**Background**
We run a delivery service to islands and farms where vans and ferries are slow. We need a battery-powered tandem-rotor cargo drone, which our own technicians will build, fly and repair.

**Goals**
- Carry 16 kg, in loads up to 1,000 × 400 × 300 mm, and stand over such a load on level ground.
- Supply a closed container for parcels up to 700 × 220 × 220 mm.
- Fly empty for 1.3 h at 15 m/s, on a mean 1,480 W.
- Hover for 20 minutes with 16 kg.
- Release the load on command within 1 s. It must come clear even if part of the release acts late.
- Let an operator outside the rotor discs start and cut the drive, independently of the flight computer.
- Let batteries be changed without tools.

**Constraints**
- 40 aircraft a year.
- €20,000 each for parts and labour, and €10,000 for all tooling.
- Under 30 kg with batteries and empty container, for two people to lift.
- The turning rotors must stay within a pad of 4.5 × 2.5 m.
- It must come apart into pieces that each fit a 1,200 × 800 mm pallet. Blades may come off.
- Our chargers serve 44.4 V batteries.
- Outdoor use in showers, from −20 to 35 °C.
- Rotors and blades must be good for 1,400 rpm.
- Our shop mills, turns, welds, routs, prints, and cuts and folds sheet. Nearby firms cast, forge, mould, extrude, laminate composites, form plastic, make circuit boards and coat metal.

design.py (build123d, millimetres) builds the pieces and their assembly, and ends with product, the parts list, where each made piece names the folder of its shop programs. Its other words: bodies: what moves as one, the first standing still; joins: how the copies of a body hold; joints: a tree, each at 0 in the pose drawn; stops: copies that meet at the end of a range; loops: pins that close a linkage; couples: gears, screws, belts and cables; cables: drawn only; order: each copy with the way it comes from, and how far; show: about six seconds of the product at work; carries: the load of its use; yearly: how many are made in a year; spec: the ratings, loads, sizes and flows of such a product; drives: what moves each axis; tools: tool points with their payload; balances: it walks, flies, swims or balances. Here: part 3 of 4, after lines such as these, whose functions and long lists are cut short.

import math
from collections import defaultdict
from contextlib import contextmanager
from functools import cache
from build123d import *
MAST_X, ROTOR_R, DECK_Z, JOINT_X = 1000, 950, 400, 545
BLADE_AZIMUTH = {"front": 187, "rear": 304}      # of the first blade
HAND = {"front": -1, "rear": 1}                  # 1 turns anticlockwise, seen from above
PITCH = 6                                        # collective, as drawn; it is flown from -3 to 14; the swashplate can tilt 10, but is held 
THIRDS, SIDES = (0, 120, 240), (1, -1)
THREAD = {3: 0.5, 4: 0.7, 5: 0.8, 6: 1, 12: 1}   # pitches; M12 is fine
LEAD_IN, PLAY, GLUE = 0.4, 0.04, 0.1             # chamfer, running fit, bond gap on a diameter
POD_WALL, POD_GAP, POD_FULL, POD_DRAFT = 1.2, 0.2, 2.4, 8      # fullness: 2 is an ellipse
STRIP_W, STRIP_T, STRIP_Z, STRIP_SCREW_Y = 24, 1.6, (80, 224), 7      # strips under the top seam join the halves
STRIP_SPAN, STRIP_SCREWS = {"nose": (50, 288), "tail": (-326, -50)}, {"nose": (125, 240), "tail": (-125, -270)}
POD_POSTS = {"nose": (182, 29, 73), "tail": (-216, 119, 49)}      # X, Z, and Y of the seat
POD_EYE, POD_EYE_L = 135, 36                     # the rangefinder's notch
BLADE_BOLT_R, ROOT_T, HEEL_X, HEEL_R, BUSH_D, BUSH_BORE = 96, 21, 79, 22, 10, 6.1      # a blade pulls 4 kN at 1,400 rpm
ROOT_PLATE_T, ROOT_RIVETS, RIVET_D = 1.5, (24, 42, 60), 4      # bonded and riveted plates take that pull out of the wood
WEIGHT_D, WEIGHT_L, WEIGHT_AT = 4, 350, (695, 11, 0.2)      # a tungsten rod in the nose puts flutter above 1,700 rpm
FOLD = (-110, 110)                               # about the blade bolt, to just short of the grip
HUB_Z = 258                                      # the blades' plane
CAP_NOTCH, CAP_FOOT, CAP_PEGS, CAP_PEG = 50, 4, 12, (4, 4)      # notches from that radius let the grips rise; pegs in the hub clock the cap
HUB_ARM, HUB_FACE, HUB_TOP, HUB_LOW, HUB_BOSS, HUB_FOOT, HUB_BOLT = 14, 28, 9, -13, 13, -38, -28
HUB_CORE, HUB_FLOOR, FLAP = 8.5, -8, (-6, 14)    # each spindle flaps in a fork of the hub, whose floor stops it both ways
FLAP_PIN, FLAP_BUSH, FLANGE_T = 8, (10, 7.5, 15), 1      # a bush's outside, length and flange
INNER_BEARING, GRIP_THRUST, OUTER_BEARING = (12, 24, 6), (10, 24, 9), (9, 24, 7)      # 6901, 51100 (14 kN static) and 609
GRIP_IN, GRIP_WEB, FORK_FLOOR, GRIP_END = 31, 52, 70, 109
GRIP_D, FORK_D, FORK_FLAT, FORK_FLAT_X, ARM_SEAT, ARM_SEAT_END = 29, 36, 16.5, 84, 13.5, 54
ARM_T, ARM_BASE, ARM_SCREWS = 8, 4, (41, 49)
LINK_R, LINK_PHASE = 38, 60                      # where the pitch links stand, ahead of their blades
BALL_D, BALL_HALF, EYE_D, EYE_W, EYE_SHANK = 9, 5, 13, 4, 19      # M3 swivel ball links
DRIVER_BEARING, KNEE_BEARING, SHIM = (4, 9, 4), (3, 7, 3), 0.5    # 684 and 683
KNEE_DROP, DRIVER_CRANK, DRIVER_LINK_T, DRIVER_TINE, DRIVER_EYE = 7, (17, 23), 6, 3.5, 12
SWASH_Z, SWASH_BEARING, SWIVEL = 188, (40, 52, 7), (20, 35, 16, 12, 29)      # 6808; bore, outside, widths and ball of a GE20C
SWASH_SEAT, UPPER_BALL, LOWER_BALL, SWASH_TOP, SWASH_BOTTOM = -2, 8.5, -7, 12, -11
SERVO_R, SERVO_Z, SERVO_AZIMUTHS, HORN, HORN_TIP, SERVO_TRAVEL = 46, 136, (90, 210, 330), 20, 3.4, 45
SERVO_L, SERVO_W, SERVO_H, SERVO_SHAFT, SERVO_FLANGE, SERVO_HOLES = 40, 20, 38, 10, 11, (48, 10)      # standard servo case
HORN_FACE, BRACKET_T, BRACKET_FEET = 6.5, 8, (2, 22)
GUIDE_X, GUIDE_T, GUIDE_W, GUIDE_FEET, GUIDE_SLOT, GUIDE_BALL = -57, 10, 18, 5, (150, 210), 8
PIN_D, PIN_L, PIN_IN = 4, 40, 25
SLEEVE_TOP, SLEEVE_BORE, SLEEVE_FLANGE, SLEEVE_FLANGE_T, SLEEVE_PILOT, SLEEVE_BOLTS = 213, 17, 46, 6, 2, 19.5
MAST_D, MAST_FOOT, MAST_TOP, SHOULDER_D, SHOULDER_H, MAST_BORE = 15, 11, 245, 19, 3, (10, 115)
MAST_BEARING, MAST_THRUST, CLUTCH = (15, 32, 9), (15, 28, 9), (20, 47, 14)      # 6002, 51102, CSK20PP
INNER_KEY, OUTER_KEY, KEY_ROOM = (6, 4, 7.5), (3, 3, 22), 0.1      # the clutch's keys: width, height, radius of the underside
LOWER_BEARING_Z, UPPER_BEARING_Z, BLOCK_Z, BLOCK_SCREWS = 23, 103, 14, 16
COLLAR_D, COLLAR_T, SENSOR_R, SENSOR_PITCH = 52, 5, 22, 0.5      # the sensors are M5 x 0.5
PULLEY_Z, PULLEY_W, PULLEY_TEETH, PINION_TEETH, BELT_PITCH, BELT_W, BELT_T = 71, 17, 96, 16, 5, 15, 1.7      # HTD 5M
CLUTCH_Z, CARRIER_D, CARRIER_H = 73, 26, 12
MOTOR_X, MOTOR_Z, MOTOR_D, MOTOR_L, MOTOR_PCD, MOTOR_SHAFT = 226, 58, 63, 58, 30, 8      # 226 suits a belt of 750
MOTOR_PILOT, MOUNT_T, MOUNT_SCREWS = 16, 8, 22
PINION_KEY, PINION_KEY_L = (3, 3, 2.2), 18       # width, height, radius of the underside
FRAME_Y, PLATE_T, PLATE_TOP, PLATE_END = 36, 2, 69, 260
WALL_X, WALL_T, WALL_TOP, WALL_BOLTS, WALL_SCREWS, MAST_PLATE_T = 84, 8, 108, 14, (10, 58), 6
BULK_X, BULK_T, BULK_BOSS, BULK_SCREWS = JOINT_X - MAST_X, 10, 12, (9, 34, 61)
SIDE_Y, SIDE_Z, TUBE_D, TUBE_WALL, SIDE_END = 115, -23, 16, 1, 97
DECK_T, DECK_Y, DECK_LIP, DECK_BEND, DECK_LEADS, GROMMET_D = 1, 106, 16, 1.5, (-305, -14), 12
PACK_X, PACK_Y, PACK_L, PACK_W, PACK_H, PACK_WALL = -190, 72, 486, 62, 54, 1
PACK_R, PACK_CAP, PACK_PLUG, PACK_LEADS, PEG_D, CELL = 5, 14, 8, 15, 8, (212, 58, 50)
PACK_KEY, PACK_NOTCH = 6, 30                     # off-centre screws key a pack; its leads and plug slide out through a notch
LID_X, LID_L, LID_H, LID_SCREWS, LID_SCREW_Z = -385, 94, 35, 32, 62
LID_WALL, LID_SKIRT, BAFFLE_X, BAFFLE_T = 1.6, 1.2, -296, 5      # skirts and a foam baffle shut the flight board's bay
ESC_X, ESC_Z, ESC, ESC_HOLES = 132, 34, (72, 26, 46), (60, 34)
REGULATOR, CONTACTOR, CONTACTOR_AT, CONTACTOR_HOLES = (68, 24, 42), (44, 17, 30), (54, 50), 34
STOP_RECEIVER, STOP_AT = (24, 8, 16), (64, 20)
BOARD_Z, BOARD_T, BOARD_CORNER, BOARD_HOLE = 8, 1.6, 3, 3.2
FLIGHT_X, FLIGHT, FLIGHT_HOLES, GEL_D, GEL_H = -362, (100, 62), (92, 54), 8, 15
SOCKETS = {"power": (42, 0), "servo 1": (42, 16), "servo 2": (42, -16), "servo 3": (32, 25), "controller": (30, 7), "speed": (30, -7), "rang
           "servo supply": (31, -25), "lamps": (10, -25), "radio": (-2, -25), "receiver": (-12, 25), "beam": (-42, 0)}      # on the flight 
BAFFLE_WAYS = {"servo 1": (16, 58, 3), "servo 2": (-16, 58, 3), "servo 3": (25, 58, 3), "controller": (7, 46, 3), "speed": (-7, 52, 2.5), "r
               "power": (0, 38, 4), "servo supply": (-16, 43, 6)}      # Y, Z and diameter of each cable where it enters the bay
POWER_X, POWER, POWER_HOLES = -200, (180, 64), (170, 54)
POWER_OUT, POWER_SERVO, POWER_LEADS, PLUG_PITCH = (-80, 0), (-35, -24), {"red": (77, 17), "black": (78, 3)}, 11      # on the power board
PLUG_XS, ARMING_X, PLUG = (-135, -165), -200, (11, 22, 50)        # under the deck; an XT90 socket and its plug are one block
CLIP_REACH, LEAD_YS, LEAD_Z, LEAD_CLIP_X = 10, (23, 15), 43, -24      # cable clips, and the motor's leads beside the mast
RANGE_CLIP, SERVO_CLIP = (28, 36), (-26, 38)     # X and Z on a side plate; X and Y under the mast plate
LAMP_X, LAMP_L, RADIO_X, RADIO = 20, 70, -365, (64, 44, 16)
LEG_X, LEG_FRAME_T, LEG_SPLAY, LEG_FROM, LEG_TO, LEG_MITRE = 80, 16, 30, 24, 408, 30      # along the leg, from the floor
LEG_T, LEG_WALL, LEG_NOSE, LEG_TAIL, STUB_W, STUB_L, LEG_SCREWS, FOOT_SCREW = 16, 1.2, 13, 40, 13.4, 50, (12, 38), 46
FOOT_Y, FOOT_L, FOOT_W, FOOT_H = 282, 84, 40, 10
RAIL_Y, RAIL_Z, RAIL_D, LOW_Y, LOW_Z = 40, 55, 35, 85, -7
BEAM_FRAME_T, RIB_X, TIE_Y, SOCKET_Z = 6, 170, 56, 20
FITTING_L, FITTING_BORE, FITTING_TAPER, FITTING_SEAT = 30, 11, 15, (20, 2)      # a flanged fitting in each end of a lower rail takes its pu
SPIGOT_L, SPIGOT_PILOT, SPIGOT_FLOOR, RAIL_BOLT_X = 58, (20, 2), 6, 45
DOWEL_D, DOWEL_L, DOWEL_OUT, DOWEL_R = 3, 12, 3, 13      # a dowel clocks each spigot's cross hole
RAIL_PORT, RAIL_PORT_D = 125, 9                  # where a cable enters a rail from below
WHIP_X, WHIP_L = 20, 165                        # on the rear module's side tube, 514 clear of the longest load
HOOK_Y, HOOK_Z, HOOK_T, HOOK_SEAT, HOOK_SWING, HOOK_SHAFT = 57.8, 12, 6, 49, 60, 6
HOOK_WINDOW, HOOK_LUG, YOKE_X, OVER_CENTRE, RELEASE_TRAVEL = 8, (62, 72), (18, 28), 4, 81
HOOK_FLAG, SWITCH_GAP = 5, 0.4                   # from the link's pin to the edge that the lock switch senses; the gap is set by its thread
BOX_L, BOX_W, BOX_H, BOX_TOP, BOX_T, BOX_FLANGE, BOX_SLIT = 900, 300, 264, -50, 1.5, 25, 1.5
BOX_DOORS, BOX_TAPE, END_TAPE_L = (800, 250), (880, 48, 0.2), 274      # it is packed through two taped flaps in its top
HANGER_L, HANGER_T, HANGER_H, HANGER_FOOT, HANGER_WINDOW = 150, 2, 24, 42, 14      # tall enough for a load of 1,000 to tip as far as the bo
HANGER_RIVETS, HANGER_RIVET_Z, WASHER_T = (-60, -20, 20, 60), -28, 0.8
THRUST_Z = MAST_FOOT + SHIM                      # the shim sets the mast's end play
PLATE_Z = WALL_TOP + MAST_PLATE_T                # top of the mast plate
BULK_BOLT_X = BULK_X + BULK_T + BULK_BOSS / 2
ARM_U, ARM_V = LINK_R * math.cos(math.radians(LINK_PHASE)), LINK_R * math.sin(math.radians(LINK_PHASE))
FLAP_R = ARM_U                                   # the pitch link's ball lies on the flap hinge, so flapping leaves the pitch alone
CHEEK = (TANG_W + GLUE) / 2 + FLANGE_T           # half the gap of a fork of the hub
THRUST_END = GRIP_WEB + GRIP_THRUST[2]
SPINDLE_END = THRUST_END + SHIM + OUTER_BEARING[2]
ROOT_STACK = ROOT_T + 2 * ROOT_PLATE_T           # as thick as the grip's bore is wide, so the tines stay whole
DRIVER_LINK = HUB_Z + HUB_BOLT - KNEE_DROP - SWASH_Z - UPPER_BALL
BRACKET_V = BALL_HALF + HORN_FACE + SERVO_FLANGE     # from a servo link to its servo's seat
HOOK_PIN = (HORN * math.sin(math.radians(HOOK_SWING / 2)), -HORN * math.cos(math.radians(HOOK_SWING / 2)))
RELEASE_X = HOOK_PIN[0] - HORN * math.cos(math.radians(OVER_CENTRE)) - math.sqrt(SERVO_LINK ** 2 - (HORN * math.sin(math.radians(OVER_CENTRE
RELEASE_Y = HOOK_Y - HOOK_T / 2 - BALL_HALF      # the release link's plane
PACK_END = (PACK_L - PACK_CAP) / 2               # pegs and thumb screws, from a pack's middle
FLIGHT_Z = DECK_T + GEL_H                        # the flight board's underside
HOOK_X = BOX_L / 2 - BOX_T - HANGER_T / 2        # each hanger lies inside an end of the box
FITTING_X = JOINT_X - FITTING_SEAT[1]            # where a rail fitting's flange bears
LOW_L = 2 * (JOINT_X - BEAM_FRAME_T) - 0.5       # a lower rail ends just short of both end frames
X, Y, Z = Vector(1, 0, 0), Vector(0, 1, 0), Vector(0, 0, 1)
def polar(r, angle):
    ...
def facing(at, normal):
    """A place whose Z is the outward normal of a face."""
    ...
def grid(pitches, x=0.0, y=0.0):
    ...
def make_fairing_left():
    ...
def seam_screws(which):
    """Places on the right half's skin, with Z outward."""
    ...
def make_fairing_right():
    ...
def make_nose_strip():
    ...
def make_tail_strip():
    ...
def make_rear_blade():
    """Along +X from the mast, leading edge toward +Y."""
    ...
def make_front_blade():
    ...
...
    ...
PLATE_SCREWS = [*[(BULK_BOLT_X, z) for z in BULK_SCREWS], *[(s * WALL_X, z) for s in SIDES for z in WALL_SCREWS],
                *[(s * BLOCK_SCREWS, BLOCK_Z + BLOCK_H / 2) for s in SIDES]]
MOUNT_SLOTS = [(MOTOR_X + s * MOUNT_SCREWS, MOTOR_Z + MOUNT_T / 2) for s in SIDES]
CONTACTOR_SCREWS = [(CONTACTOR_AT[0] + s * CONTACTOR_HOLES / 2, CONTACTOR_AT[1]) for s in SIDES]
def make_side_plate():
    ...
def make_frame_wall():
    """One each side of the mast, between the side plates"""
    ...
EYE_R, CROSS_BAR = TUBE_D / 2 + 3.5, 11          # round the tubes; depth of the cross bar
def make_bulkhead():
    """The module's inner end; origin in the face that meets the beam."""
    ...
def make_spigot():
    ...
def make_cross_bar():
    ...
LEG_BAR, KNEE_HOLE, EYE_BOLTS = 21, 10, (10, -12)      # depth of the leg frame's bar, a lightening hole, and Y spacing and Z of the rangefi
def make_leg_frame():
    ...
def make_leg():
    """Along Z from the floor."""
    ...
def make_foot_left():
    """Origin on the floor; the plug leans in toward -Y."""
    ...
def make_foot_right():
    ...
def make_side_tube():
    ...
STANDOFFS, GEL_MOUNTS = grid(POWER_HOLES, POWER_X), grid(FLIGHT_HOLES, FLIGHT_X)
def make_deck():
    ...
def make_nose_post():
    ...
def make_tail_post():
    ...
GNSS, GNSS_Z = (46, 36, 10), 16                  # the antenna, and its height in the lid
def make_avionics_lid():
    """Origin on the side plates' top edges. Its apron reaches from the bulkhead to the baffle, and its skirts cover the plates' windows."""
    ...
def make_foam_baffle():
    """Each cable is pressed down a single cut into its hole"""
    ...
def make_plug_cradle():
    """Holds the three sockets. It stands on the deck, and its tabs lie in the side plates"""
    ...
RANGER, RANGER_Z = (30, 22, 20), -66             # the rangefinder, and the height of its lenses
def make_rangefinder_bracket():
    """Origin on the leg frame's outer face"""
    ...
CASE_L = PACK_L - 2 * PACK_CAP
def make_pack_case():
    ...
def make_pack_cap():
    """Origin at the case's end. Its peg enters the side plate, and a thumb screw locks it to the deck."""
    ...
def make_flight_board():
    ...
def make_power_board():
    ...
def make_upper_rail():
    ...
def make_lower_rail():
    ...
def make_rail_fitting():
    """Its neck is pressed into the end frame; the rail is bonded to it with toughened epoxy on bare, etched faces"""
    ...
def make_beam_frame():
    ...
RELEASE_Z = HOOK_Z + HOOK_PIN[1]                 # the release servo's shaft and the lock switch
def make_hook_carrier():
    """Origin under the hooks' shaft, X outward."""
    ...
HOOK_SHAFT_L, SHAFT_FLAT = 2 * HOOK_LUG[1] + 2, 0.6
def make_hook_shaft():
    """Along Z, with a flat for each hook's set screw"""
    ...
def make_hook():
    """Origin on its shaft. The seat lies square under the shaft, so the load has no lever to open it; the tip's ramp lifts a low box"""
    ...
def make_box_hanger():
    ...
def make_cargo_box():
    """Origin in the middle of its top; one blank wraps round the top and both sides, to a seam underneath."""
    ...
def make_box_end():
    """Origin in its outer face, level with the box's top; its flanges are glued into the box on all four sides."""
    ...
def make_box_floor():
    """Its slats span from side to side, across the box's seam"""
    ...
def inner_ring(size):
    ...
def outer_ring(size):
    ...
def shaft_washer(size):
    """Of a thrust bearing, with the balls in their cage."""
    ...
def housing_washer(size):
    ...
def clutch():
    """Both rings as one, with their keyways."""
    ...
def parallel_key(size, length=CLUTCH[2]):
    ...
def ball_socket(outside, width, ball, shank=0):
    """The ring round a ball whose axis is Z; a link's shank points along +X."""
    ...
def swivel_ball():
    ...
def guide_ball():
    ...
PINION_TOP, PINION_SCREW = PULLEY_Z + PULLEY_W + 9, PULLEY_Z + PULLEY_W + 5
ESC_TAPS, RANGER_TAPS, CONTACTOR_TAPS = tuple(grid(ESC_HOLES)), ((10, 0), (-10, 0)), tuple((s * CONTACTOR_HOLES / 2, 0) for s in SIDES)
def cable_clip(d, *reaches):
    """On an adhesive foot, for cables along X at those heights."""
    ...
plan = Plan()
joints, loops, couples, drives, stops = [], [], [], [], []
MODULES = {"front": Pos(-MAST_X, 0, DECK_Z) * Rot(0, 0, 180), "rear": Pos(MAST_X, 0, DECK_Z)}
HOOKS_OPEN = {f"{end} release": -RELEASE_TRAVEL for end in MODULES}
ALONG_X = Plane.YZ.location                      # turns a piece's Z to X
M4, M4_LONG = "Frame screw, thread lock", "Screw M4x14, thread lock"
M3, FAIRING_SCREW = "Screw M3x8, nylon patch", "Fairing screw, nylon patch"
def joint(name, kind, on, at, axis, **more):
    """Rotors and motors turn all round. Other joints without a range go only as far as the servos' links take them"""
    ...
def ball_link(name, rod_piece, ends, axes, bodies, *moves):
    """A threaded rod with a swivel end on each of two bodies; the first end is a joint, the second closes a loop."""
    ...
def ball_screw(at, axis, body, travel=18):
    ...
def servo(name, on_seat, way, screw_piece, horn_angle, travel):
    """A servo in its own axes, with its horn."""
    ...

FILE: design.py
def fit_release(end):
    """One pair of hooks; X outward from their shaft."""
    hooks, horn = f"{end} hooks", f"{end} release"
    carrier = plan.fit("Hook carrier")
    for s in SIDES:
        plan.fit("Hook bush", facing((0, s * HOOK_LUG[0], HOOK_Z), Y * s), -Y * s, 15, join="press", to=[carrier])
    plan.fit("Box hanger", Pos(0, 0, BOX_TOP), -Z, 30, "cargo")
    plan.put([plan.copy("Hook", Plane((0, s * HOOK_Y, HOOK_Z), x_dir=X, z_dir=-Y).location, hooks) for s in SIDES], -X, 30)
    plan.fit("Hook shaft", Plane((0, 0, HOOK_Z), x_dir=Z, z_dir=Y).location, Y, HOOK_SHAFT_L + 5, hooks)
    plan.drive_in("Set screw M3x6, thread lock", [(0, s * HOOK_Y, HOOK_Z + HOOK_SHAFT / 2 - SHAFT_FLAT + 6) for s in SIDES], Z, 12, hooks)
    joint(hooks, "hinge", "frame", (0, 0, HOOK_Z), Y)
    seat = Plane((RELEASE_X, RELEASE_Y - BALL_HALF - HORN_FACE, RELEASE_Z), x_dir=X, z_dir=Y).location
    crank = servo(horn, seat, -Y, "Tapping screw", OVER_CENTRE, [-RELEASE_TRAVEL, 0])
    stops.append({"joint": horn, "at": 0, "between": [crank, carrier]})
    reach, drop = polar(HORN, OVER_CENTRE)
    ends = Vector(RELEASE_X + reach, RELEASE_Y, RELEASE_Z - drop), Vector(HOOK_PIN[0], RELEASE_Y, RELEASE_Z)
    ball_link(f"{end} release link", "Servo rod", ends, (Y, -Y), (horn, hooks), -Z * 12, -X * 70)
    ball_screw(ends[1], -Y, hooks, 50)
    plan.fit("Lock switch", facing((HOOK_PIN[0] + HOOK_FLAG + SWITCH_GAP, HOOK_Y, RELEASE_Z), X), X, 20)
    return carrier


def fit_beam():
    """Bonded in a jig, whose pins clock the rails by their bolt holes and space the frames and hook carriers."""
    rib = plan.fit("Beam frame", Pos(RIB_X, 0, 0))
    long = 2 * JOINT_X
    upper = [plan.fit("Upper rail", Plane((-JOINT_X, s * RAIL_Y, RAIL_Z), x_dir=Z, z_dir=X).location, X, long, join="glue", to=[rib]) for s in SIDES]
    lower = [plan.fit("Lower rail", Pos(-LOW_L / 2, s * LOW_Y, LOW_Z) * ALONG_X, X, long, join="glue", to=[rib]) for s in SIDES]
    plan.fit("Beam frame", Pos(-RIB_X, 0, 0), -X, JOINT_X, join="glue", to=upper + lower)
    for k in SIDES:                              # the other rail's ports drain it
        plan.fit("Rail grommet", Pos(k * (JOINT_X - RAIL_PORT), RAIL_Y, RAIL_Z), -Z, 10, join="snap", to=upper[:1])
    for end, turn in (("front", 180), ("rear", 0)):
        with plan.at(Rot(0, 0, turn)):
            with plan.at(Pos(HOOK_X, 0, 0)), plan.aside(f"{end} hook unit", X, 200):
                carrier = fit_release(end)
            plan.joins += [[carrier, rail, "glue"] for rail in lower]
            frame = plan.fit("Beam frame", Pos(JOINT_X - BEAM_FRAME_T / 2, 0, 0), X, 20, join="glue", to=upper)
            for s, rail in zip(SIDES, lower[::-1] if turn else lower):
                fitting = plan.fit("Rail fitting", facing((FITTING_X, s * LOW_Y, LOW_Z), -X), X, FITTING_L + 5, join="glue", to=[rail])
                plan.joins.append([fitting, frame, "press"])


def on_plate(side, x, z):
    """On the inner face of a side plate."""
    return Plane((x, side * FRAME_Y, z), x_dir=X, z_dir=-Y * side).location


def fit_chassis(end):
    bar = plan.fit("Cross bar", Pos(-WALL_X, 0, 0))
    tubes = [plan.fit("Side tube", Pos(BULK_X, s * SIDE_Y, SIDE_Z) * ALONG_X, -X, 200, join="glue", to=[bar]) for s in SIDES]
    if end == "rear":
        plan.fit("Whip antenna", Pos(WHIP_X, SIDE_Y, SIDE_Z), X, 90, join="glue", to=tubes[:1])
    plan.fit("Leg frame", Pos(LEG_X, 0, 0), X, 40, join="glue", to=tubes)
    for s, side_tube in zip(SIDES, tubes):
        plan.fit("Tube plug", Pos(SIDE_END, s * SIDE_Y, SIDE_Z) * ALONG_X, X, 15, join="glue", to=[side_tube])
        if end == "front":
            plan.fit("Port lamp" if s > 0 else "Starboard lamp", Pos(LAMP_X, s * SIDE_Y, SIDE_Z) * Rot(90 - 90 * s, 0, 0), Y * s, 15, join="glue", to=[side_tube])
    with plan.aside(f"{end} deck", Z, 30):
        deck = plan.fit("Deck")
        posts = [plan.copy("Board standoff", Pos(x, y, 0)) for x, y in STANDOFFS]
        plan.put(posts, -Z, 12)
        plan.joins += [[post, deck, "press"] for post in posts]
        plan.put([plan.copy("Gel mount", Pos(x, y, DECK_T)) for x, y in GEL_MOUNTS], Z, 10)
        plan.drive_in("Screw M3x6, thread lock", [(x, y, 0) for x, y in GEL_MOUNTS], -Z, 10)
        plan.fit("Deck grommet", Pos(*DECK_LEADS, 0), Z, 10, join="snap", to=[deck])
        if end == "rear":
            plan.fit("Radio", facing((RADIO_X, 0, 0), -Z), -Z, 10, join="glue", to=[deck])
    with plan.aside(f"{end} bulkhead unit", -X, 30):
        bulkhead = plan.fit("Bulkhead", Pos(BULK_X, 0, 0))
        for s in SIDES:
            plan.fit("Spigot dowel", facing((BULK_X + DOWEL_L - DOWEL_OUT, s * RAIL_Y, RAIL_Z - DOWEL_R), -X), -X, DOWEL_L + 2, join="press", to=[bulkhead])
            plan.fit("Spigot", Plane((BULK_X, s * RAIL_Y, RAIL_Z), x_dir=Z, z_dir=-X).location, -X, 10)
        plan.drive_in("Spigot screw, thread lock", [(BULK_X - SPIGOT_FLOOR, s * RAIL_Y, RAIL_Z) for s in SIDES], -X, SPIGOT_L + 20)
        plan.fit("Joint socket", facing((BULK_X, 0, SOCKET_Z), -X), -X, 20)
    plan.joins += [[bulkhead, side_tube, "glue"] for side_tube in tubes]
    plan.drive_in(M4, [(BULK_BOLT_X, s * WALL_BOLTS, 0) for s in SIDES], -Z)
    plan.put([plan.copy("Frame wall", Pos(s * WALL_X, 0, 0)) for s in SIDES], Z, 20)
    plan.drive_in("Cross bar screw, thread lock", [(-WALL_X, s * WALL_BOLTS, -CROSS_BAR) for s in SIDES], -Z)
    plan.drive_in("Leg frame screw, thread lock", [(WALL_X, s * WALL_BOLTS, -LEG_BAR) for s in SIDES], -Z, 40)

    plan.fit("Flight board", Pos(FLIGHT_X, 0, FLIGHT_Z), Z, 80)
    with plan.aside(f"{end} power unit", Z, 80):
        board = plan.fit("Power board", Pos(POWER_X, 0, BOARD_Z))
        sockets = [plan.fit(piece, Pos(x, 0, BOARD_Z - PLUG[2]), -Z, 10, join="solder", to=[board])
                   for piece, x in (*(("Battery plug pair", x) for x in PLUG_XS), ("Arming plug", ARMING_X))]
        plan.fit("Plug cradle", Location(), -Z, PLUG[2] + 5, join="glue", to=sockets)
    for spots, z in ((STANDOFFS, BOARD_Z), (GEL_MOUNTS, FLIGHT_Z)):
        plan.drive_in("Screw M3x6, thread lock", [(x, y, z + BOARD_T) for x, y in spots], Z, 70)

    for s in SIDES:
        plate = plan.fit("Side plate", Plane((0, s * FRAME_Y + PLATE_T * (s > 0), 0), x_dir=X, z_dir=-Y).location, Y * s, 50)
        if s > 0:
            plan.drive_in(M4, [(x, FRAME_Y + PLATE_T, z) for x, z in PLATE_SCREWS[:-2]], Y, 16)
            with plan.aside(f"{end} lower block", Z, 110):
                lower = plan.fit("Lower block", Pos(0, 0, BLOCK_Z))
                rings = plan.bearing("Mast bearing", Pos(0, 0, LOWER_BEARING_Z), Z, 15, f"{end} rotor", "frame", seat=lower)
                plan.fit("Speed sensor", Pos(-SENSOR_R, 0, MAST_FOOT + 1), Z, 25)      # its gap is set by its thread, which is then locked
            plan.drive_in(M4, [(x, FRAME_Y + PLATE_T, z) for x, z in PLATE_SCREWS[-2:]], Y, 16)
            for which, (x, z, _) in POD_POSTS.items():
                plan.fit(f"{which.title()} post", facing((x, 0, z), Y), -Y, 50, join="glue", to=[plate])
            plan.fit("Contactor", on_plate(s, *CONTACTOR_AT), -Y, 30)
            plan.drive_in(M3, [(x, FRAME_Y + PLATE_T, z) for x, z in CONTACTOR_SCREWS], Y, 12)
        else:
            plan.drive_in(M4, [(x, -FRAME_Y - PLATE_T, z) for x, z in PLATE_SCREWS], -Y, 16)
            plan.fit("Stop receiver", on_plate(s, *STOP_AT), path=plan.path(Y * 10, Z * 60), join="glue", to=[plate])
            plan.fit("Cable clip", on_plate(s, *RANGE_CLIP), Z, 40, join="glue", to=[plate])
        plan.fit("Motor controller" if s > 0 else "Servo regulator", on_plate(s, ESC_X, ESC_Z), Z, 70)
        plan.drive_in(M3, [(x, s * (FRAME_Y + PLATE_T), z) for x, z in grid(ESC_HOLES, ESC_X, ESC_Z)], Y * s, 12)
        plan.fit("Lead clip", on_plate(s, LEAD_CLIP_X, LEAD_Z), Z, 40, join="glue", to=[plate])
    plan.fit("Foam baffle", Pos(BAFFLE_X, 0, 0), Z, PLATE_TOP + 5, join="glue", to=[deck])
    return rings[0]


def fit_drive(end, azimuth, lower_ring):
    rotor, motor = f"{end} rotor", f"{end} motor"
    joint(rotor, "hinge", "frame", (0, 0, UPPER_BEARING_Z), Z * HAND[end])
    joint(motor, "hinge", "frame", (MOTOR_X, 0, MOTOR_Z), Z * HAND[end])
    with plan.at(Pos(MOTOR_X, 0, 0)), plan.aside(f"{end} motor unit", Z, 80):
        plan.fit("Motor mount", Pos(0, 0, MOTOR_Z))
        parts = [plan.copy("Motor stator", Pos(0, 0, MOTOR_Z)), plan.copy("Motor rotor", Pos(0, 0, MOTOR_Z), motor)]
        plan.put(parts, -Z, 45)
        plan.drive_in(M4_LONG, [(x, y, MOTOR_Z + MOUNT_T) for x, y in MOTOR_HOLES], Z, 20)
        plan.fit("Pinion key", Pos(0, 0, PULLEY_Z), X, 5, motor)
        small = plan.fit("Pinion", Pos(0, 0, PULLEY_Z), Z, 30, motor)
        plan.drive_in("Pinion screw, thread lock", [(0, MOTOR_SHAFT / 2 - 0.5 + 5, PINION_SCREW)], Y, 10, motor)
    for s in SIDES:
        plan.drive_in(M4, [(x, s * (FRAME_Y + PLATE_T), z) for x, z in MOUNT_SLOTS], Y * s, 16)
    band = plan.fit("Toothed belt", Pos(0, 0, PULLEY_Z + (PULLEY_W - BELT_W) / 2), in_place="threaded")      # laid over mast and pinion, and tensioned in the slots

    with plan.aside(f"{end} mast unit", Z, 120):
        plate = plan.fit("Mast plate", Pos(0, 0, PLATE_Z))
        plan.bearing("Mast bearing", Pos(0, 0, UPPER_BEARING_Z), Z, 20, rotor, "frame", seat=plate, join="press")
        mast = plan.fit("Mast", Rot(0, 0, azimuth), Z, 110, rotor)
        plan.fit("Guide sleeve", Pos(0, 0, PLATE_Z), Z, 150)
        plan.drive_in("Bracket screw, thread lock", [(x, y, PLATE_Z + SLEEVE_FLANGE_T) for x, y in SLEEVE_HOLES], Z, 20)
        for k, a in enumerate(SERVO_AZIMUTHS, 1):
            with plan.at(Rot(0, 0, a)):
                with plan.aside(f"{end} servo unit {k}", polar(1, 40), 60):
                    seat = Plane((SERVO_R - HORN, BALL_HALF + HORN_FACE, SERVO_Z), x_dir=X, z_dir=-Y).location
                    plan.fit("Servo bracket", seat * Pos(0, 0, -SERVO_FLANGE))
                    servo(f"{end} servo {k}", seat, Z, "Servo screw, thread lock", 0, [-SERVO_TRAVEL, SERVO_TRAVEL])
                    ends = Vector(SERVO_R, 0, SERVO_Z), Vector(SERVO_R, 0, SWASH_Z + LOWER_BALL)
                    ball_link(f"{end} servo link {k}", "Servo rod", ends, (-Y, X), (f"{end} servo {k}", f"{end} swashplate"), -Y * 25)
                plan.drive_in("Bracket screw, thread lock", [(SERVO_R - HORN + x, BRACKET_V + BRACKET_T / 2, WALL_TOP) for x in BRACKET_FEET], -Z, 18)
        plan.fit("Swash guide", Pos(GUIDE_X, 0, PLATE_Z), Z, 20)
        plan.drive_in("Bracket screw, thread lock", [(GUIDE_X, s * GUIDE_FEET, WALL_TOP) for s in SIDES], -Z, 18)
        plan.fit("Cable clip", Pos(*SERVO_CLIP, WALL_TOP) * Rot(180, 0, 0), -Z, 10, join="glue", to=[plate])
        with plan.at(Rot(0, 0, azimuth)):
            with plan.aside(f"{end} pulley unit", -Z, 100):
                large = plan.fit("Main pulley", Pos(0, 0, PULLEY_Z), body=rotor)
                with plan.at(Pos(0, 0, CLUTCH_Z)):
                    way_up = Location() if HAND[end] > 0 else Pos(0, 0, CLUTCH[2]) * Rot(180, 0, 0)      # its outer ring drives anticlockwise; turned over, clockwise
                    sprag = plan.fit("One-way clutch", way_up, Z, 20, rotor, "press", [large])
                    plan.fit("Outer key", Location(), Z, 20, rotor, "glue", [large])
                    carrier = plan.fit("Clutch carrier", Location(), Z, 20, rotor, "glue", [sprag])
                    plan.fit("Inner key", Location(), -Z, 20, rotor, "glue", [carrier])
            flat = CARRIER_D / 2 - 1
            plan.drive_in("Pulley bolt", [(0, flat, CARRIER_BOLT_Z)], Y, 75, rotor)
            plan.drive_in("Locknut M4", [(0, -flat, CARRIER_BOLT_Z)], -Y, 20, rotor)
    plan.drive_in("Mast plate screw, thread lock", [(x, y, PLATE_Z) for x, y in grid((2 * WALL_X, 2 * WALL_BOLTS))], Z, 20)
    plan.put([plan.copy("Mast thrust shaft washer", Pos(0, 0, THRUST_Z), rotor), plan.copy("Mast thrust housing washer", Pos(0, 0, THRUST_Z))], -Z, 30)
    plan.fit("Mast shim", Pos(0, 0, MAST_FOOT), -Z, 20, rotor)
    with plan.at(Pos(0, 0, MAST_FOOT)), plan.aside(f"{end} collar", -Z, 20):
        collar = plan.fit("Mast collar", body=rotor)
        for s in SIDES:
            plan.fit("Magnet", Pos(s * SENSOR_R, 0, -4.5), Z, 10, rotor, "glue", [collar])
    plan.drive_in("Mast screw, thread lock", [(0, 0, MAST_FOOT - COLLAR_T)], -Z, 25, rotor)
    plan.joins.append([mast, lower_ring, "press"])      # only a push fit, so that the mast can be drawn
    couples.append({"follows": motor, "drive": rotor, "between": [small, large], "belt": band})
    drives.append({"joint": rotor, "by": parts, "rated": 17, "peak": 25, "speed": 1400 * 6})

def fit_swashplate(end, azimuth):
    slider, still, turning, shoe = f"{end} collective", f"{end} swashplate", f"{end} swash ring", f"{end} guide ball"
    with plan.at(Pos(0, 0, SWASH_Z)):
        with plan.aside(f"{end} swash unit", -Z, 30):
            inner = plan.fit("Swash inner ring", body=still)
            parts = [plan.copy("Swash swivel race", body=still), plan.copy("Swash swivel ball", body=slider)]
            plan.put(parts, Z, 20)
            plan.joins.append([parts[0], inner, "glue"])
            plan.fit("Guide pin", facing((-PIN_IN, 0, LOWER_BALL), -X), -X, 20, still, "press", [inner])
            plan.fit("Guide ball", facing((GUIDE_X, 0, LOWER_BALL), X), -X, 15, shoe)
            rings = plan.bearing("Swash bearing", Pos(0, 0, SWASH_SEAT), Z, 15, still, turning, shaft=inner)
            plan.fit("Swash outer ring", Rot(0, 0, azimuth), Z, 15, turning, "glue", rings[1:])
        joint(slider, "slide", "frame", (0, 0, 0), Z)
        joint(still, "ball", slider, (0, 0, 0), Z)
        joint(turning, "hinge", still, (0, 0, 0), Z * HAND[end])
        joint(shoe, "slide", still, (GUIDE_X, 0, LOWER_BALL), X)
        loops.append({"between": ["frame", shoe], "type": "slot", "at": plan.point(GUIDE_X, 0, LOWER_BALL), "axis": plan.way(X), "along": plan.way(Z)})


def grip_place(end, k, pitch=PITCH):
    """X along blade k, Y toward its leading edge."""
    return Pos(0, 0, HUB_Z) * Rot(0, 0, THIRDS[k]) * Rot(HAND[end] * pitch + 90 - 90 * HAND[end], 0, 0)


def out(u):
    """On a spindle, u from the mast."""
    return Pos(u, 0, 0) * ALONG_X


def fit_head(end):
    """The first blade lies along X."""
    rotor, turning, feet, grips = f"{end} rotor", f"{end} swash ring", [], []
    hub = plan.fit("Hub", Pos(0, 0, HUB_Z), body=rotor)
    for k in range(3):
        flap, grip = f"{end} flap {k + 1}", f"{end} pitch {k + 1}"
        with plan.at(grip_place(end, k, 0)):
            for s in SIDES:
                plan.fit("Flap bush", facing((FLAP_R, s * CHEEK, 0), Y * s), body=rotor, join="press", to=[hub], path=plan.path(-Y * s * (FLAP_BUSH[1] - 0.9), X * 20))
            spindle = plan.fit("Spindle", ALONG_X, X, 25, flap)
            plan.fit("Flap pin", facing((FLAP_R, -HUB_ARM, 0), Y), Y, 2 * HUB_ARM + 2, flap, "press", [spindle])
            joint(flap, "hinge", rotor, (FLAP_R, 0, 0), -Y * HAND[end], range=list(FLAP), holds_by="posed")      # in flight its pull holds the blade out; at rest it droops to the stop
            stops.extend({"joint": flap, "at": angle, "between": [spindle, hub]} for angle in FLAP)
        with plan.at(grip_place(end, k)):
            with plan.aside(f"{end} grip unit {k + 1}", X, 45):
                grips.append(plan.fit("Blade grip", ALONG_X, body=grip))
                rings = plan.bearing("Root bearing", out(GRIP_IN), -X, 10, flap, grip, seat=grips[-1])
                plan.fit("Pitch arm", Location(), Y, 10, grip)
                plan.drive_in("Arm screw, thread lock", [(u, ARM_SEAT + ARM_BASE, 0) for u in ARM_SCREWS], Y, 14, grip)
            plan.joins.append([rings[0], spindle, "press"])      # only a push fit on the spindle
            thrust = facing((THRUST_END, 0, 0), -X)
            plan.put([plan.copy("Grip thrust shaft washer", thrust, flap), plan.copy("Grip thrust housing washer", thrust, grip)], X, 60)
            plan.fit("Thrust shim", out(THRUST_END), X, 55, flap)
            plan.bearing("Fork bearing", out(THRUST_END + SHIM), X, 55, flap, grip, seat=grips[-1])
            plan.fit("Spindle washer", out(SPINDLE_END), X, 45, flap)
            plan.drive_in("Spindle bolt, thread lock", [(SPINDLE_END + 1.6, 0, 0)], X, 60, flap)
            joint(grip, "hinge", flap, (GRIP_WEB, 0, 0), X * HAND[end])
        top = (grip_place(end, k) * Pos(ARM_U, ARM_V, 0)).position
        axis = (grip_place(end, k) * Pos(ARM_U, ARM_V + 1, 0)).position - top
        radial = Vector(*polar(1, THIRDS[k] + HAND[end] * LINK_PHASE))
        feet.append((radial * LINK_R + Z * (SWASH_Z + UPPER_BALL), radial))
        ball_link(f"{end} pitch link {k + 1}", "Pitch rod", (top, feet[-1][0]), (axis, radial), (grip, turning), axis * 25)
    return grips, feet


def fit_driver(end):
    """The hinged arms that turn the swashplate's outer ring, and the head's cross bolt."""
    rotor, turning = f"{end} rotor", f"{end} swash ring"
    arm, link = f"{end} driver arm", f"{end} driver link"
    pivot, ball = Vector(0, 0, HUB_Z + HUB_BOLT), Vector(LINK_R, 0, SWASH_Z + UPPER_BALL)
    knee, near, far = ball + Z * DRIVER_LINK, HUB_BOSS + SHIM, HUB_BOSS + SHIM + 2 * DRIVER_BEARING[2]
    plan.fit("Driver shim", facing(pivot + Y * HUB_BOSS, Y), Y, 10, rotor)
    with plan.aside(f"{end} driver", X, 70):
        lever = plan.fit("Driver arm", Pos(pivot) * Rot(0, math.degrees(math.atan2(KNEE_DROP, LINK_R)), 0), body=arm)
        for s in SIDES:
            plan.bearing("Driver bearing", facing(pivot + Y * (near + DRIVER_BEARING[2]), Y * s), Y * s, 8, rotor, arm, seat=lever)
            plan.bearing("Knee bearing", facing(knee, Y * s), Y * s, 8, link, arm, seat=lever)
        with plan.aside(f"{end} driver fork", -Z, 20):
            fork = plan.fit("Driver link", Pos(ball) * ALONG_X, body=link)
            parts = [plan.copy("Driver swivel", Pos(ball) * ALONG_X, link), plan.copy("Driver ball", Pos(ball) * ALONG_X, turning)]
            plan.put(parts, X, 12)
            plan.joins.append([parts[0], fork, "glue"])
        plan.put([plan.copy("Knee shim", facing(knee + Y * s * KNEE_BEARING[2], Y * s), link) for s in SIDES], X, 12)
        plan.drive_in("Knee screw, thread lock", [knee + Y * (KNEE_BEARING[2] + SHIM + DRIVER_TINE)], Y, 18, link)
    plan.fit("Driver shim", facing(pivot + Y * far, Y), Y, 10, rotor)
    plan.drive_in("Head bolt", [pivot + Y * (far + SHIM)], Y, 55, rotor)      # its plain shank reaches through the mast
    plan.drive_in("Locknut M4", [pivot - Y * HUB_BOSS], -Y, 20, rotor)
    ball_screw(ball, X, turning)
    joint(arm, "hinge", rotor, pivot + Y * (near + DRIVER_BEARING[2]), Y)
    joint(link, "hinge", arm, knee, Y)
    loops.append({"between": [link, turning], "type": "ball", "at": plan.point(ball), "axis": plan.way(X)})


def fit_legs():
    for s in SIDES:
        with plan.at(Pos(LEG_X, s * FOOT_Y, -DECK_Z)):
            lean = Rot(s * LEG_SPLAY, 0, 0)
            down = -(lean * Pos(Z)).position
            plan.fit("Leg", lean, down, STUB_L + 10)
            plan.fit("Left foot" if s > 0 else "Right foot", Location(), down, 50)
            with plan.at(lean):
                plan.drive_in(M4_LONG, [(0, s * LEG_T / 2, LEG_TO - d) for d in LEG_SCREWS], Y * s, 18)
                plan.drive_in("Foot screw", [(0, s * LEG_T / 2, FOOT_SCREW)], Y * s, 26)
                plan.drive_in("Locknut M4", [(0, -s * LEG_T / 2, FOOT_SCREW)], -Y * s, 10)


def fit_sensors(end):
    face = LEG_X + LEG_FRAME_T / 2
    with plan.aside(f"{end} rangefinder unit", X, 20):
        plan.fit("Rangefinder bracket", Pos(face, 0, 0))
        plan.fit("Rangefinder", Pos(POD_EYE, 0, RANGER_Z + RANGER[2]) * Rot(180, 0, 0), -Z, 10)
        plan.drive_in(M3, [(POD_EYE + x, y, RANGER_Z + RANGER[2] + 4) for x, y in RANGER_TAPS], Z, 12)
    plan.drive_in("Screw M3x10, thread lock", [(face + 4, s * EYE_BOLTS[0] / 2, EYE_BOLTS[1]) for s in SIDES], X, 14)
    with plan.at(Pos(LID_X, 0, PLATE_TOP)), plan.aside(f"{end} lid", Z, PLATE_TOP + 5):
        lid = plan.fit("Avionics lid")
        plan.fit("Satellite receiver", Pos(0, 0, GNSS_Z), -Z, PLATE_TOP + LID_H, join="glue", to=[lid])
    for s in SIDES:
        plan.drive_in("Tapping screw", [(LID_X + k * LID_SCREWS, s * (FRAME_Y + PLATE_T), LID_SCREW_Z) for k in SIDES], Y * s, 14)


def fit_packs(end):
    for s in SIDES:
        with plan.at(Pos(PACK_X, s * PACK_Y, DECK_T + PACK_H / 2) * Rot(0, 0, 90 - 90 * s)):
            with plan.aside(f"{end} pack {s}", path=plan.path(Y * 8, Z * 4, Y * 65)):
                case = plan.fit("Pack case")
                plan.fit("Pack grommet", facing((0, 0, PACK_WALL - PACK_H / 2), -Z), -Z, 10, join="snap", to=[case])
                for k in SIDES:
                    plan.fit("Cell block", Pos(k * (CASE_L / 2 - PACK_PLUG - CELL[0] / 2), 0, PACK_WALL - PACK_H / 2 + GLUE), X * k, 240, join="glue", to=[case])
                    cap = plan.fit("Pack cap", Pos(k * CASE_L / 2, 0, 0) * Rot(0, 90 - 90 * k, 0), X * k, 15, join="glue", to=[case])
                    plan.fit("Pack insert", facing((k * PACK_END, -PACK_KEY, -PACK_H / 2), -Z), -Z, 10, join="press", to=[cap])      # set with heat
            for k in SIDES:
                plan.fit("Thumb screw", facing((k * PACK_END, -PACK_KEY, -PACK_H / 2 - DECK_T), -Z), path=plan.path(-Z * 12, -Y * 60))


def fit_blades(end, grips):
    for k, grip in enumerate(grips):
        name, pitch = f"{end} lag {k + 1}", f"{end} pitch {k + 1}"
        with plan.at(Pos(0, 0, HUB_Z) * Rot(0, 0, THIRDS[k]) * Rot(HAND[end] * PITCH, 0, 0)):
            with plan.aside(f"{end} blade {k + 1}", X, 50):
                blade = plan.fit(f"{end.title()} blade", body=name)
                plates = [plan.fit("Root plate", Plane((BLADE_BOLT_R, 0, s * ROOT_T / 2), x_dir=X, z_dir=Z * s).location, Z * s, 10, name, "glue", [blade]) for s in SIDES]
                plan.fit("Blade bush", Pos(BLADE_BOLT_R, 0, -ROOT_STACK / 2), Z, 30, name, "glue", [blade, *plates])
                plan.drive_in("Root rivet", [(BLADE_BOLT_R + x, 0, ROOT_STACK / 2) for x in ROOT_RIVETS], Z, 30, name)
                weight = plan.fit("Nose weight", Pos(WEIGHT_AT[0], HAND[end] * WEIGHT_AT[1], WEIGHT_AT[2]), Z, 10, name, "glue", [blade])
                plan.fit(f"{end.title()} groove filler", body=name, join="glue", to=[blade, weight], in_place="poured")      # the blade is painted after this
            plan.drive_in("Blade bolt", [(BLADE_BOLT_R, 0, FORK_FLAT)], Z, 50, pitch)
            plan.drive_in("Locknut M6", [(BLADE_BOLT_R, 0, -FORK_FLAT)], -Z, 14, pitch)
            joint(name, "hinge", pitch, (BLADE_BOLT_R, 0, 0), Z * HAND[end], range=list(FOLD), holds_by=[grip, plates[0]])
    plan.fit("Hub cap", Pos(0, 0, HUB_Z), Z, 20, f"{end} rotor")
    plan.drive_in("Cap screw, thread lock", [(0, 0, HUB_Z + HUB_TOP + CAP_FOOT)], Z, 35, f"{end} rotor")


def fit_module(end):
    azimuth = BLADE_AZIMUTH[end] - 180 * (end == "front")
    with plan.aside(f"{end} module", X, SPIGOT_L + 20):
        fit_drive(end, azimuth, fit_chassis(end))
        with plan.aside(f"{end} head", Z, 90):
            with plan.at(Rot(0, 0, azimuth)):
                grips, feet = fit_head(end)
            fit_swashplate(end, azimuth)
            with plan.at(Rot(0, 0, azimuth)):
                for at, radial in feet:
                    ball_screw(at, radial, f"{end} swash ring")
        for a in SERVO_AZIMUTHS:
            ball_screw(Vector(*polar(SERVO_R, a), SWASH_Z + LOWER_BALL), Vector(*polar(1, a)), f"{end} swashplate")
        with plan.at(Rot(0, 0, azimuth)):
            fit_driver(end)
        fit_legs()
        fit_sensors(end)
    for piece, s in (("Rail bolt", 1), ("Locknut M6", -1)):
        plan.drive_in(piece, [(BULK_X - RAIL_BOLT_X, k * RAIL_Y, RAIL_Z + s * RAIL_D / 2) for k in SIDES], Z * s, 30 + 20 * s)
    plan.drive_in("Joint screw, nylon patch", [(BULK_X + BULK_T, s * TIE_Y, LOW_Z) for s in SIDES], X, 22)
    plan.fit("Joint plug", facing((BULK_X - 3, 0, SOCKET_Z), -X), -X, 12)
    with plan.aside(f"{end} left half", Y, 120):
        half = plan.fit("Left fairing")
        for which in STRIP_SPAN:
            plan.fit(f"{which.title()} strip", Location(), -Y, STRIP_W, join="glue", to=[half])
    plan.fit("Right fairing", Location(), -Y, 110)
    for s in SIDES:
        plan.drive_in(FAIRING_SCREW, [(x, s * (y + POD_WALL), z) for x, z, y in POD_POSTS.values()], Y * s, 16)
    for at in (at for which in STRIP_SPAN for at in seam_screws(which)):
        plan.drive_in("Tapping screw", [at.position], Plane(at).z_dir, 14)
    fit_packs(end)
    with plan.at(Rot(0, 0, azimuth)):
        fit_blades(end, grips)


def fit_box():
    with plan.at(Pos(0, 0, BOX_TOP)):
        with plan.aside("box", -Z, HANGER_FOOT + 10):
            box = plan.fit("Cargo box", body="cargo")
            plan.fit("Box floor", Pos(0, 0, BOX_T - BOX_H), X, BOX_L, "cargo", "glue", [box])
            ends = [plan.fit("Box end", Rot(0, 0, 90 - 90 * s) * Pos(BOX_L / 2, 0, 0), X * s, BOX_FLANGE + 5, "cargo", "glue", [box]) for s in SIDES[::-1]]
            for z, way in ((-BOX_H - BOX_TAPE[2], -Z), (0, Z)):
                plan.fit("Seam tape", Pos(0, 0, z), way, 10, "cargo", "glue", [box])
            for s in SIDES:
                plan.fit("End tape", Pos(s * BOX_DOORS[0] / 2, 0, 0), Z, 10, "cargo", "glue", [box])
        for k, (s, panel) in enumerate(zip(SIDES[::-1], ends), 1):
            plan.joins.append([f"Box hanger-{k}", panel, "glue"])
            for piece, x in (("Rivet washer", BOX_L / 2), ("Hanger rivet", BOX_L / 2 + WASHER_T)):
                plan.drive_in(piece, [(s * x, y, HANGER_RIVET_Z) for y in HANGER_RIVETS], X * s, 10, "cargo")
        joint("cargo", "slide", "frame", (0, 0, HANGER_H / 2), -Z, range=[0, 80], comes_out=True, holds_by=["Hook-1", "Box hanger-1"],
              after=HOOKS_OPEN)      # it leaves its guides and falls freely when the hooks open


with plan.at(Pos(0, 0, DECK_Z)):
    fit_beam()
for module_end, module_place in MODULES.items():
    with plan.at(module_place):
        fit_module(module_end)
with plan.at(Pos(0, 0, DECK_Z)):
    fit_box()

# ================================================================ wiring
# Supply rails, in each module
#   44.4 V   two packs in parallel (each two 22.2 V blocks in series), 60 A steady and 105 A peak: XT90 plugs, power board (arming plug,
#            150 A fuse, shunt), 10 mm2 leads, contactor, motor controller (120 A), three phase leads, motor.
#   Stop     the stop receiver wakes with the contactor open, latches it shut on the operator's coded start, and opens it on the stop
#            button's code. A lost link leaves it as it is, and the flight boards return or land. No processor of the flight board
#            is in that line, so the arming plug goes in on a dead drive, and the drive is started and cut from outside the disc.
#   Idle     the stop receiver also sends the motor controller an idle pulse, which needs no enable and yields to the flight board's pulse.
#            It ends with the link, until the next coded start. A core of the controller's cable takes it on to the flight board, which so
#            reads the link.
#   8 V      servos: a regulator of 25 A, 50 A peak, behind an 8 A fuse and XT30 plugs. Three swash servos and the release servo draw 15.6 A
#            at their rated torque and 31 A stalled; each has its own fuse on the flight board, and so have the lamps.
#   8 V      avionics: a 5 A converter on the power board. The flight board takes it or the servos' rail through two diodes, so it outlives
#            the loss of either. The modules share no supply.
#   5, 3.3 V regulators on the flight board, 0.6 A: controller, inertial sensors, receiver, radio, rangefinder, speed sensor, lock switch.
# Signals: servos by pulse, motor controller by pulse and enable, the motor's Hall encoder to its controller, speed sensor and lock switch
# to timer inputs, receiver, radio and rangefinder by serial lines, the two flight boards by CAN through the beam. There is no brake.
# Battery and motor leads are single cores. Each other cable holds all its unit's cores, and ends in a keyed plug that is not drawn
cables = []
ON_BOARD = BOARD_Z + BOARD_T


def cable(d, colour, *way):
    """Each stop of the way is a point and the heading there."""
    cables.append({"d": d, "finish": f"{colour} rubber", "through": [["frame", plan.point(*at), plan.way(heading)] for at, heading in way]})


def socket(name):
    """The end of a way: down into that socket of the flight board."""
    return (FLIGHT_X + SOCKETS[name][0], SOCKETS[name][1], FLIGHT_Z + BOARD_T), -Z


def to_flight_board(name):
    """The last stretch: through the baffle, and down."""
    (x, y, _), _ = socket(name)
    across, high, _ = BAFFLE_WAYS[name]
    over = [((x + 20, y, high), -X)] if x + 30 < BAFFLE_X else []
    return [((BAFFLE_X + BAFFLE_T, across, high), -X), ((BAFFLE_X, across, high), -X), *over, ((x, y, high - 18), -Z), socket(name)]


def wire_module(end):
    plug_end, gap = BOARD_Z - PLUG[2], CASE_L / 2 - PACK_PLUG - CELL[0]
    for s, x in zip(SIDES, PLUG_XS):
        cable(4, "blue", ((PACK_X - gap, s * PACK_Y + 15, 40), X), ((PACK_X + gap, s * PACK_Y + 15, 40), X))
        for k, colour in zip(SIDES, ("red", "black")):
            cable(5, colour, ((PACK_X + k * (gap - 2.6), s * PACK_Y, 44), -Z), ((PACK_X + k * 3, s * PACK_Y, 4), -Z), ((PACK_X + k * 3, s * PACK_Y, -28), -Z),
                  (((PACK_X + x) / 2 + 3 * k, s * 40, plug_end - 22 - 3 * k * s), (x - PACK_X, -s * PACK_Y, 0)), ((x, -k * PLUG_PITCH / 2, plug_end), Z))
    inlet, (x, z), (long, _, high) = ESC_X - ESC[0] / 2, CONTACTOR_AT, CONTACTOR
    for (colour, at), run, last in zip(POWER_LEADS.items(), LEAD_YS, (x - long / 2, inlet)):
        cable(6, colour, ((POWER_X + at[0], at[1], ON_BOARD), Z), *[((along, run, LEAD_Z), X) for along in (-92, LEAD_CLIP_X, last)])
    cable(6, "red", *[((along, LEAD_YS[0], LEAD_Z), X) for along in (x + long / 2, inlet)])
    cable(2, "black", *[((along, LEAD_YS[0], LEAD_Z - 6), X) for along in (x + long / 2, inlet)])      # the contactor's return
    cable(2.5, "grey", ((STOP_AT[0], STOP_RECEIVER[1] - FRAME_Y, STOP_AT[1]), Y), ((STOP_AT[0], 12, STOP_AT[1]), Y), ((STOP_AT[0], 26, z - high / 2), Z))
    cable(2.5, "grey", ((STOP_AT[0] + 8, STOP_RECEIVER[1] - FRAME_Y, STOP_AT[1] + 4), Y), ((inlet, 20, STOP_AT[1] + 4), X))      # the idle pulse
    inlet = ESC_X - REGULATOR[0] / 2
    cable(4, "red", ((POWER_X + POWER_SERVO[0], POWER_SERVO[1], ON_BOARD), Z), *[((along, -LEAD_YS[0], LEAD_Z), X) for along in (-205, LEAD_CLIP_X, inlet)])
    cable(6, "red", *[((along, -LEAD_YS[1], LEAD_Z), -X) for along in (inlet, LEAD_CLIP_X)], *to_flight_board("servo supply"))
    for d, y in ((4, 13), (4, 18), (4, 23), (2, 27)):        # the phases and the encoder
        cable(d, "black", ((ESC_X + ESC[0] / 2, y, MOTOR_Z - 4.5), X), ((MOTOR_X - math.sqrt(MOTOR_D ** 2 / 4 - y ** 2), y, MOTOR_Z - 4.5), X))
    cable(3, "grey", ((ESC_X - ESC[0] / 2, 13, 35.5), -X), ((-92, 13, 35.5), -X), ((-150, 7, 46), -X), *to_flight_board("controller"))
    cable(3, "black", ((-49.5, 40, SERVO_Z), -X), ((-100, 12, 124), (-1, -0.2, -0.8)), ((-170, 16, 58), -X), *to_flight_board("servo 1"))
    cable(3, "black", ((-8, -54, SERVO_Z + 11.5), -X), ((-58, -47, 146), (-1, 0.4, -0.1)), ((-104, -14, 120), (-1, 0.2, -1)), ((-170, -16, 58), -X),
          *to_flight_board("servo 2"))
    cable(3, "black", ((44, 27, SERVO_Z - SERVO_W / 2), -Z), ((22, 36, 98), -X), ((*SERVO_CLIP, WALL_TOP - CLIP_REACH), -X), ((-88, 34, 98), -X),
          ((-170, 25, 58), -X), *to_flight_board("servo 3"))
    cable(2.5, "black", ((-SENSOR_R, 0, MAST_FOOT + 26), Z), ((-38, -2, 52), -X), ((-150, -7, 52), -X), *to_flight_board("speed"))
    cable(3, "grey", ((POD_EYE, -RANGER[1] / 2, -52), -Y), ((126, -22, -34), Z), ((118, -2, 4), Z), ((96, -2, 34), -X),
          ((RANGE_CLIP[0], CLIP_REACH - FRAME_Y, RANGE_CLIP[1]), -X), ((-92, -26, 36), -X), ((-140, -30, 44), (-1, 0, 0.3)), ((-200, -25, 52), -X), *to_flight_board("range"))
    cable(4, "red", ((POWER_X + POWER_OUT[0], POWER_OUT[1], ON_BOARD), Z), *to_flight_board("power"))
    cable(3, "grey", ((LID_X, 10, PLATE_TOP + GNSS_Z), -Z), socket("receiver"))
    cable(5, "black", ((BULK_X + BULK_T + 4, 0, SOCKET_Z), X), ((-422, 0, 36), (1, 0, 0.6)), socket("beam"))
    through_deck = [((*DECK_LEADS, -2), Z), ((*DECK_LEADS, 16), Z), ((-322, -10, 32), -X), ((-340, -16, 36), (-1, -0.4, 0))]
    if end == "front":
        for s in SIDES:
            cable(2, "black", ((LAMP_X - LAMP_L / 2, s * (SIDE_Y + 11), SIDE_Z), -X), ((-50, s * SIDE_Y, -35), (-1, -s, 0)), ((-84, s * 50, -15), (-1, -s, 0)),
                  ((-130, s * 22, -5), -X), ((-240, s * 22, -5), -X), ((-288, -14 + s * 4, -14), -X),
                  *[((x, y + 1.5 * s, z), way) for (x, y, z), way in (*through_deck, socket("lamps"))])
    else:
        cable(3, "grey", ((RADIO_X + RADIO[0] / 2, DECK_LEADS[1], -12), X), *through_deck, socket("radio"))
        cable(3, "black", ((RADIO_X + RADIO[0] / 2, 14, -10), X), ((-240, 22, -5), X), ((-130, 22, -5), X), ((-84, 50, -16), (1, 1, 0)),
              ((-50, 98, -38), (1, 0.6, 0)), ((WHIP_X - 5, SIDE_Y, SIDE_Z - 21), X))
    # In the beam, from this module's plug to its release servo and lock switch
    plug, hooks = BULK_X - 43, HOOK_X - MAST_X
    cable(3, "black", ((plug, 2, SOCKET_Z), -X), ((hooks, 8, 22), -X), ((hooks + RELEASE_X + SERVO_L - SERVO_SHAFT - 6, 8, RELEASE_Z + SERVO_W / 2), -Z))
    cable(2.5, "black", ((plug, -1, SOCKET_Z - 2), -X), ((plug - 16, 20, 14), Y), ((plug + 8, 42, 8), X), ((plug + 16, 51, RELEASE_Z + 4), (0, 1, -0.5)),
          ((hooks + HOOK_PIN[0] + HOOK_FLAG + SWITCH_GAP + 25, HOOK_Y, RELEASE_Z), -X))


for module_end, module_place in MODULES.items():
    with plan.at(module_place):
        wire_module(module_end)
with plan.at(Pos(0, 0, DECK_Z)):      # the bus runs in one upper rail
    port = JOINT_X - RAIL_PORT
    way_in = [((43 - JOINT_X, 0, SOCKET_Z), X), ((-port - 26, RAIL_Y - 4, SOCKET_Z - 1), (1, 0.35, 0)),
              ((-port, RAIL_Y, RAIL_Z - RAIL_D / 2 + 2), Z), ((25 - port, RAIL_Y, RAIL_Z + 8), X)]
    cable(5, "black", *way_in, *[((-x, y, z), (u, -v, -w)) for (x, y, z), (u, v, w) in way_in[::-1]])

# ================================================================ the product
AL50, AL61, AL75, STEEL, BLACK = "aluminium 5052-H32", "aluminium 6061-T6", "aluminium 7075-T6", "alloy steel 42CrMo4", "#161618 anodised"
SERVO_NAME = "brushless servo 8 V, 3 N m rated, 6 N m stall, steel gears, magnetic encoder"
MOTOR_NAME = "brushless outrunner motor 44 V 200 rpm/V, 2.6 kW, 4.5 kW peak, with Hall encoder and keyed shaft"
SWIVEL_NAME = "spherical plain bearing GE20C, 20 x 35 x 16"


def male(d, start, end, pitch=None):
    return {"male": True, "d": d, "pitch": pitch or THREAD[d], "from": list(start), "to": list(end)}


def female(d, start, end):
    return {**male(d, start, end), "male": False}


def made(folder, material, finish, threads=()):
    return {"folder": folder, "material": material, "finish": finish, **({"threads": threads} if threads else {})}


def unit(name, grams, finish, material, threads=()):
    return {"bought": name, "grams": grams, "finish": finish, "material": material, **({"threads": threads} if threads else {})}


def swash(front, rear):
    return {f"{end} servo {k}": angle for end, angles in (("front", front), ("rear", rear)) for k, angle in enumerate(angles, 1)}


def coning(angle):
    return {f"{end} flap {k}": angle for end in MODULES for k in (1, 2, 3)}


def spin(turns):
    return {"front rotor": 360 * turns, "rear rotor": 360 * turns}


if __name__ == "__main__":
    assembly = Compound(children=[
        *[at * make_fairing_left() for at in plan.places["Left fairing"]],  # Left fairing
        *[at * make_fairing_right() for at in plan.places["Right fairing"]],  # Right fairing
        *[at * make_nose_strip() for at in plan.places["Nose strip"]],  # Nose strip
        *[at * make_tail_strip() for at in plan.places["Tail strip"]],  # Tail strip
        *[at * make_front_blade() for at in plan.places["Front blade"]],  # Front blade
        *[at * make_rear_blade() for at in plan.places["Rear blade"]],  # Rear blade
        *[at * make_blade_bush() for at in plan.places["Blade bush"]],  # Blade bush
        *[at * make_root_plate() for at in plan.places["Root plate"]],  # Root plate
        *[at * make_hub_cap() for at in plan.places["Hub cap"]],  # Hub cap
        *[at * make_hub() for at in plan.places["Hub"]],  # Hub
        *[at * make_spindle() for at in plan.places["Spindle"]],  # Spindle
        *[at * make_grip() for at in plan.places["Blade grip"]],  # Blade grip
        *[at * make_pitch_arm() for at in plan.places["Pitch arm"]],  # Pitch arm
        *[at * make_driver_arm() for at in plan.places["Driver arm"]],  # Driver arm
        *[at * make_driver_link() for at in plan.places["Driver link"]],  # Driver link
        *[at * make_swash_inner() for at in plan.places["Swash inner ring"]],  # Swash inner ring
        *[at * make_swash_outer() for at in plan.places["Swash outer ring"]],  # Swash outer ring
        *[at * make_swash_guide() for at in plan.places["Swash guide"]],  # Swash guide
        *[at * make_guide_sleeve() for at in plan.places["Guide sleeve"]],  # Guide sleeve
        *[at * make_servo_bracket() for at in plan.places["Servo bracket"]],  # Servo bracket
        *[at * make_mast() for at in plan.places["Mast"]],  # Mast
        *[at * make_mast_collar() for at in plan.places["Mast collar"]],  # Mast collar
        *[at * make_clutch_carrier() for at in plan.places["Clutch carrier"]],  # Clutch carrier
        *[at * make_main_pulley() for at in plan.places["Main pulley"]],  # Main pulley
        *[at * make_mast_plate() for at in plan.places["Mast plate"]],  # Mast plate
        *[at * make_lower_block() for at in plan.places["Lower block"]],  # Lower block
        *[at * make_motor_mount() for at in plan.places["Motor mount"]],  # Motor mount
        *[at * make_side_plate() for at in plan.places["Side plate"]],  # Side plate
        *[at * make_frame_wall() for at in plan.places["Frame wall"]],  # Frame wall
        *[at * make_bulkhead() for at in plan.places["Bulkhead"]],  # Bulkhead
        *[at * make_spigot() for at in plan.places["Spigot"]],  # Spigot
        *[at * make_cross_bar() for at in plan.places["Cross bar"]],  # Cross bar
        *[at * make_leg_frame() for at in plan.places["Leg frame"]],  # Leg frame
        *[at * make_leg() for at in plan.places["Leg"]],  # Leg
        *[at * make_foot_left() for at in plan.places["Left foot"]],  # Left foot
        *[at * make_foot_right() for at in plan.places["Right foot"]],  # Right foot
        *[at * make_side_tube() for at in plan.places["Side tube"]],  # Side tube
        *[at * make_deck() for at in plan.places["Deck"]],  # Deck
        *[at * make_nose_post() for at in plan.places["Nose post"]],  # Nose post
        *[at * make_tail_post() for at in plan.places["Tail post"]],  # Tail post
        *[at * make_avionics_lid() for at in plan.places["Avionics lid"]],  # Avionics lid
        *[at * make_foam_baffle() for at in plan.places["Foam baffle"]],  # Foam baffle
        *[at * make_plug_cradle() for at in plan.places["Plug cradle"]],  # Plug cradle
        *[at * make_rangefinder_bracket() for at in plan.places["Rangefinder bracket"]],  # Rangefinder bracket
        *[at * make_pack_case() for at in plan.places["Pack case"]],  # Pack case
        *[at * make_pack_cap() for at in plan.places["Pack cap"]],  # Pack cap
        *[at * make_flight_board() for at in plan.places["Flight board"]],  # Flight board
        *[at * make_power_board() for at in plan.places["Power board"]],  # Power board
        *[at * make_upper_rail() for at in plan.places["Upper rail"]],  # Upper rail
        *[at * make_lower_rail() for at in plan.places["Lower rail"]],  # Lower rail
        *[at * make_beam_frame() for at in plan.places["Beam frame"]],  # Beam frame
        *[at * make_hook_carrier() for at in plan.places["Hook carrier"]],  # Hook carrier
        *[at * make_hook_shaft() for at in plan.places["Hook shaft"]],  # Hook shaft
        *[at * make_hook() for at in plan.places["Hook"]],  # Hook
        *[at * make_box_hanger() for at in plan.places["Box hanger"]],  # Box hanger
        *[at * make_cargo_box() for at in plan.places["Cargo box"]],  # Cargo box
        *[at * make_box_end() for at in plan.places["Box end"]],  # Box end
        *[at * make_box_floor() for at in plan.places["Box floor"]],  # Box floor
        *[at * make_rail_fitting() for at in plan.places["Rail fitting"]],  # Rail fitting
        *[at * inner_ring(MAST_BEARING) for at in plan.places["Mast bearing inner ring"]],  # Mast bearing inner ring
        *[at * outer_ring(MAST_BEARING) for at in plan.places["Mast bearing outer ring"]],  # Mast bearing outer ring
        *[at * inner_ring(INNER_BEARING) for at in plan.places["Root bearing inner ring"]],  # Root bearing inner ring
        *[at * outer_ring(INNER_BEARING) for at in plan.places["Root bearing outer ring"]],  # Root bearing outer ring
        *[at * inner_ring(OUTER_BEARING) for at in plan.places["Fork bearing inner ring"]],  # Fork bearing inner ring
        *[at * outer_ring(OUTER_BEARING) for at in plan.places["Fork bearing outer ring"]],  # Fork bearing outer ring
        *[at * inner_ring(DRIVER_BEARING) for at in plan.places["Driver bearing inner ring"]],  # Driver bearing inner ring
        *[at * outer_ring(DRIVER_BEARING) for at in plan.places["Driver bearing outer ring"]],  # Driver bearing outer ring
        *[at * inner_ring(KNEE_BEARING) for at in plan.places["Knee bearing inner ring"]],  # Knee bearing inner ring
        *[at * outer_ring(KNEE_BEARING) for at in plan.places["Knee bearing outer ring"]],  # Knee bearing outer ring
        *[at * inner_ring(SWASH_BEARING) for at in plan.places["Swash bearing inner ring"]],  # Swash bearing inner ring
        *[at * outer_ring(SWASH_BEARING) for at in plan.places["Swash bearing outer ring"]],  # Swash bearing outer ring
        *[at * shaft_washer(MAST_THRUST) for at in plan.places["Mast thrust shaft washer"]],  # Mast thrust shaft washer
        *[at * housing_washer(MAST_THRUST) for at in plan.places["Mast thrust housing washer"]],  # Mast thrust housing washer
        *[at * shaft_washer(GRIP_THRUST) for at in plan.places["Grip thrust shaft washer"]],  # Grip thrust shaft washer
        *[at * housing_washer(GRIP_THRUST) for at in plan.places["Grip thrust housing washer"]],  # Grip thrust housing washer
        *[at * ball_socket(SWIVEL[1], SWIVEL[3], SWIVEL[4]) for at in plan.places["Swash swivel race"]],  # Swash swivel race
        *[at * swivel_ball() for at in plan.places["Swash swivel ball"]],  # Swash swivel ball
        *[at * guide_ball() for at in plan.places["Guide ball"]],  # Guide ball
        *[at * clutch() for at in plan.places["One-way clutch"]],  # One-way clutch
        *[at * parallel_key(INNER_KEY) for at in plan.places["Inner key"]],  # Inner key
        *[at * parallel_key(OUTER_KEY) for at in plan.places["Outer key"]],  # Outer key
        *[at * parallel_key(PINION_KEY, PINION_KEY_L) for at in plan.places["Pinion key"]],  # Pinion key

        *[at * nose_weight() for at in plan.places["Nose weight"]],  # Nose weight
        *[at * groove_filler(HAND["front"]) for at in plan.places["Front groove filler"]],  # Front groove filler
        *[at * groove_filler(HAND["rear"]) for at in plan.places["Rear groove filler"]],  # Rear groove filler
        *[at * cable_clip(3, CLIP_REACH) for at in plan.places["Cable clip"]],  # Cable clip
        *[at * cable_clip(6, *(FRAME_Y - y for y in LEAD_YS)) for at in plan.places["Lead clip"]],  # Lead clip
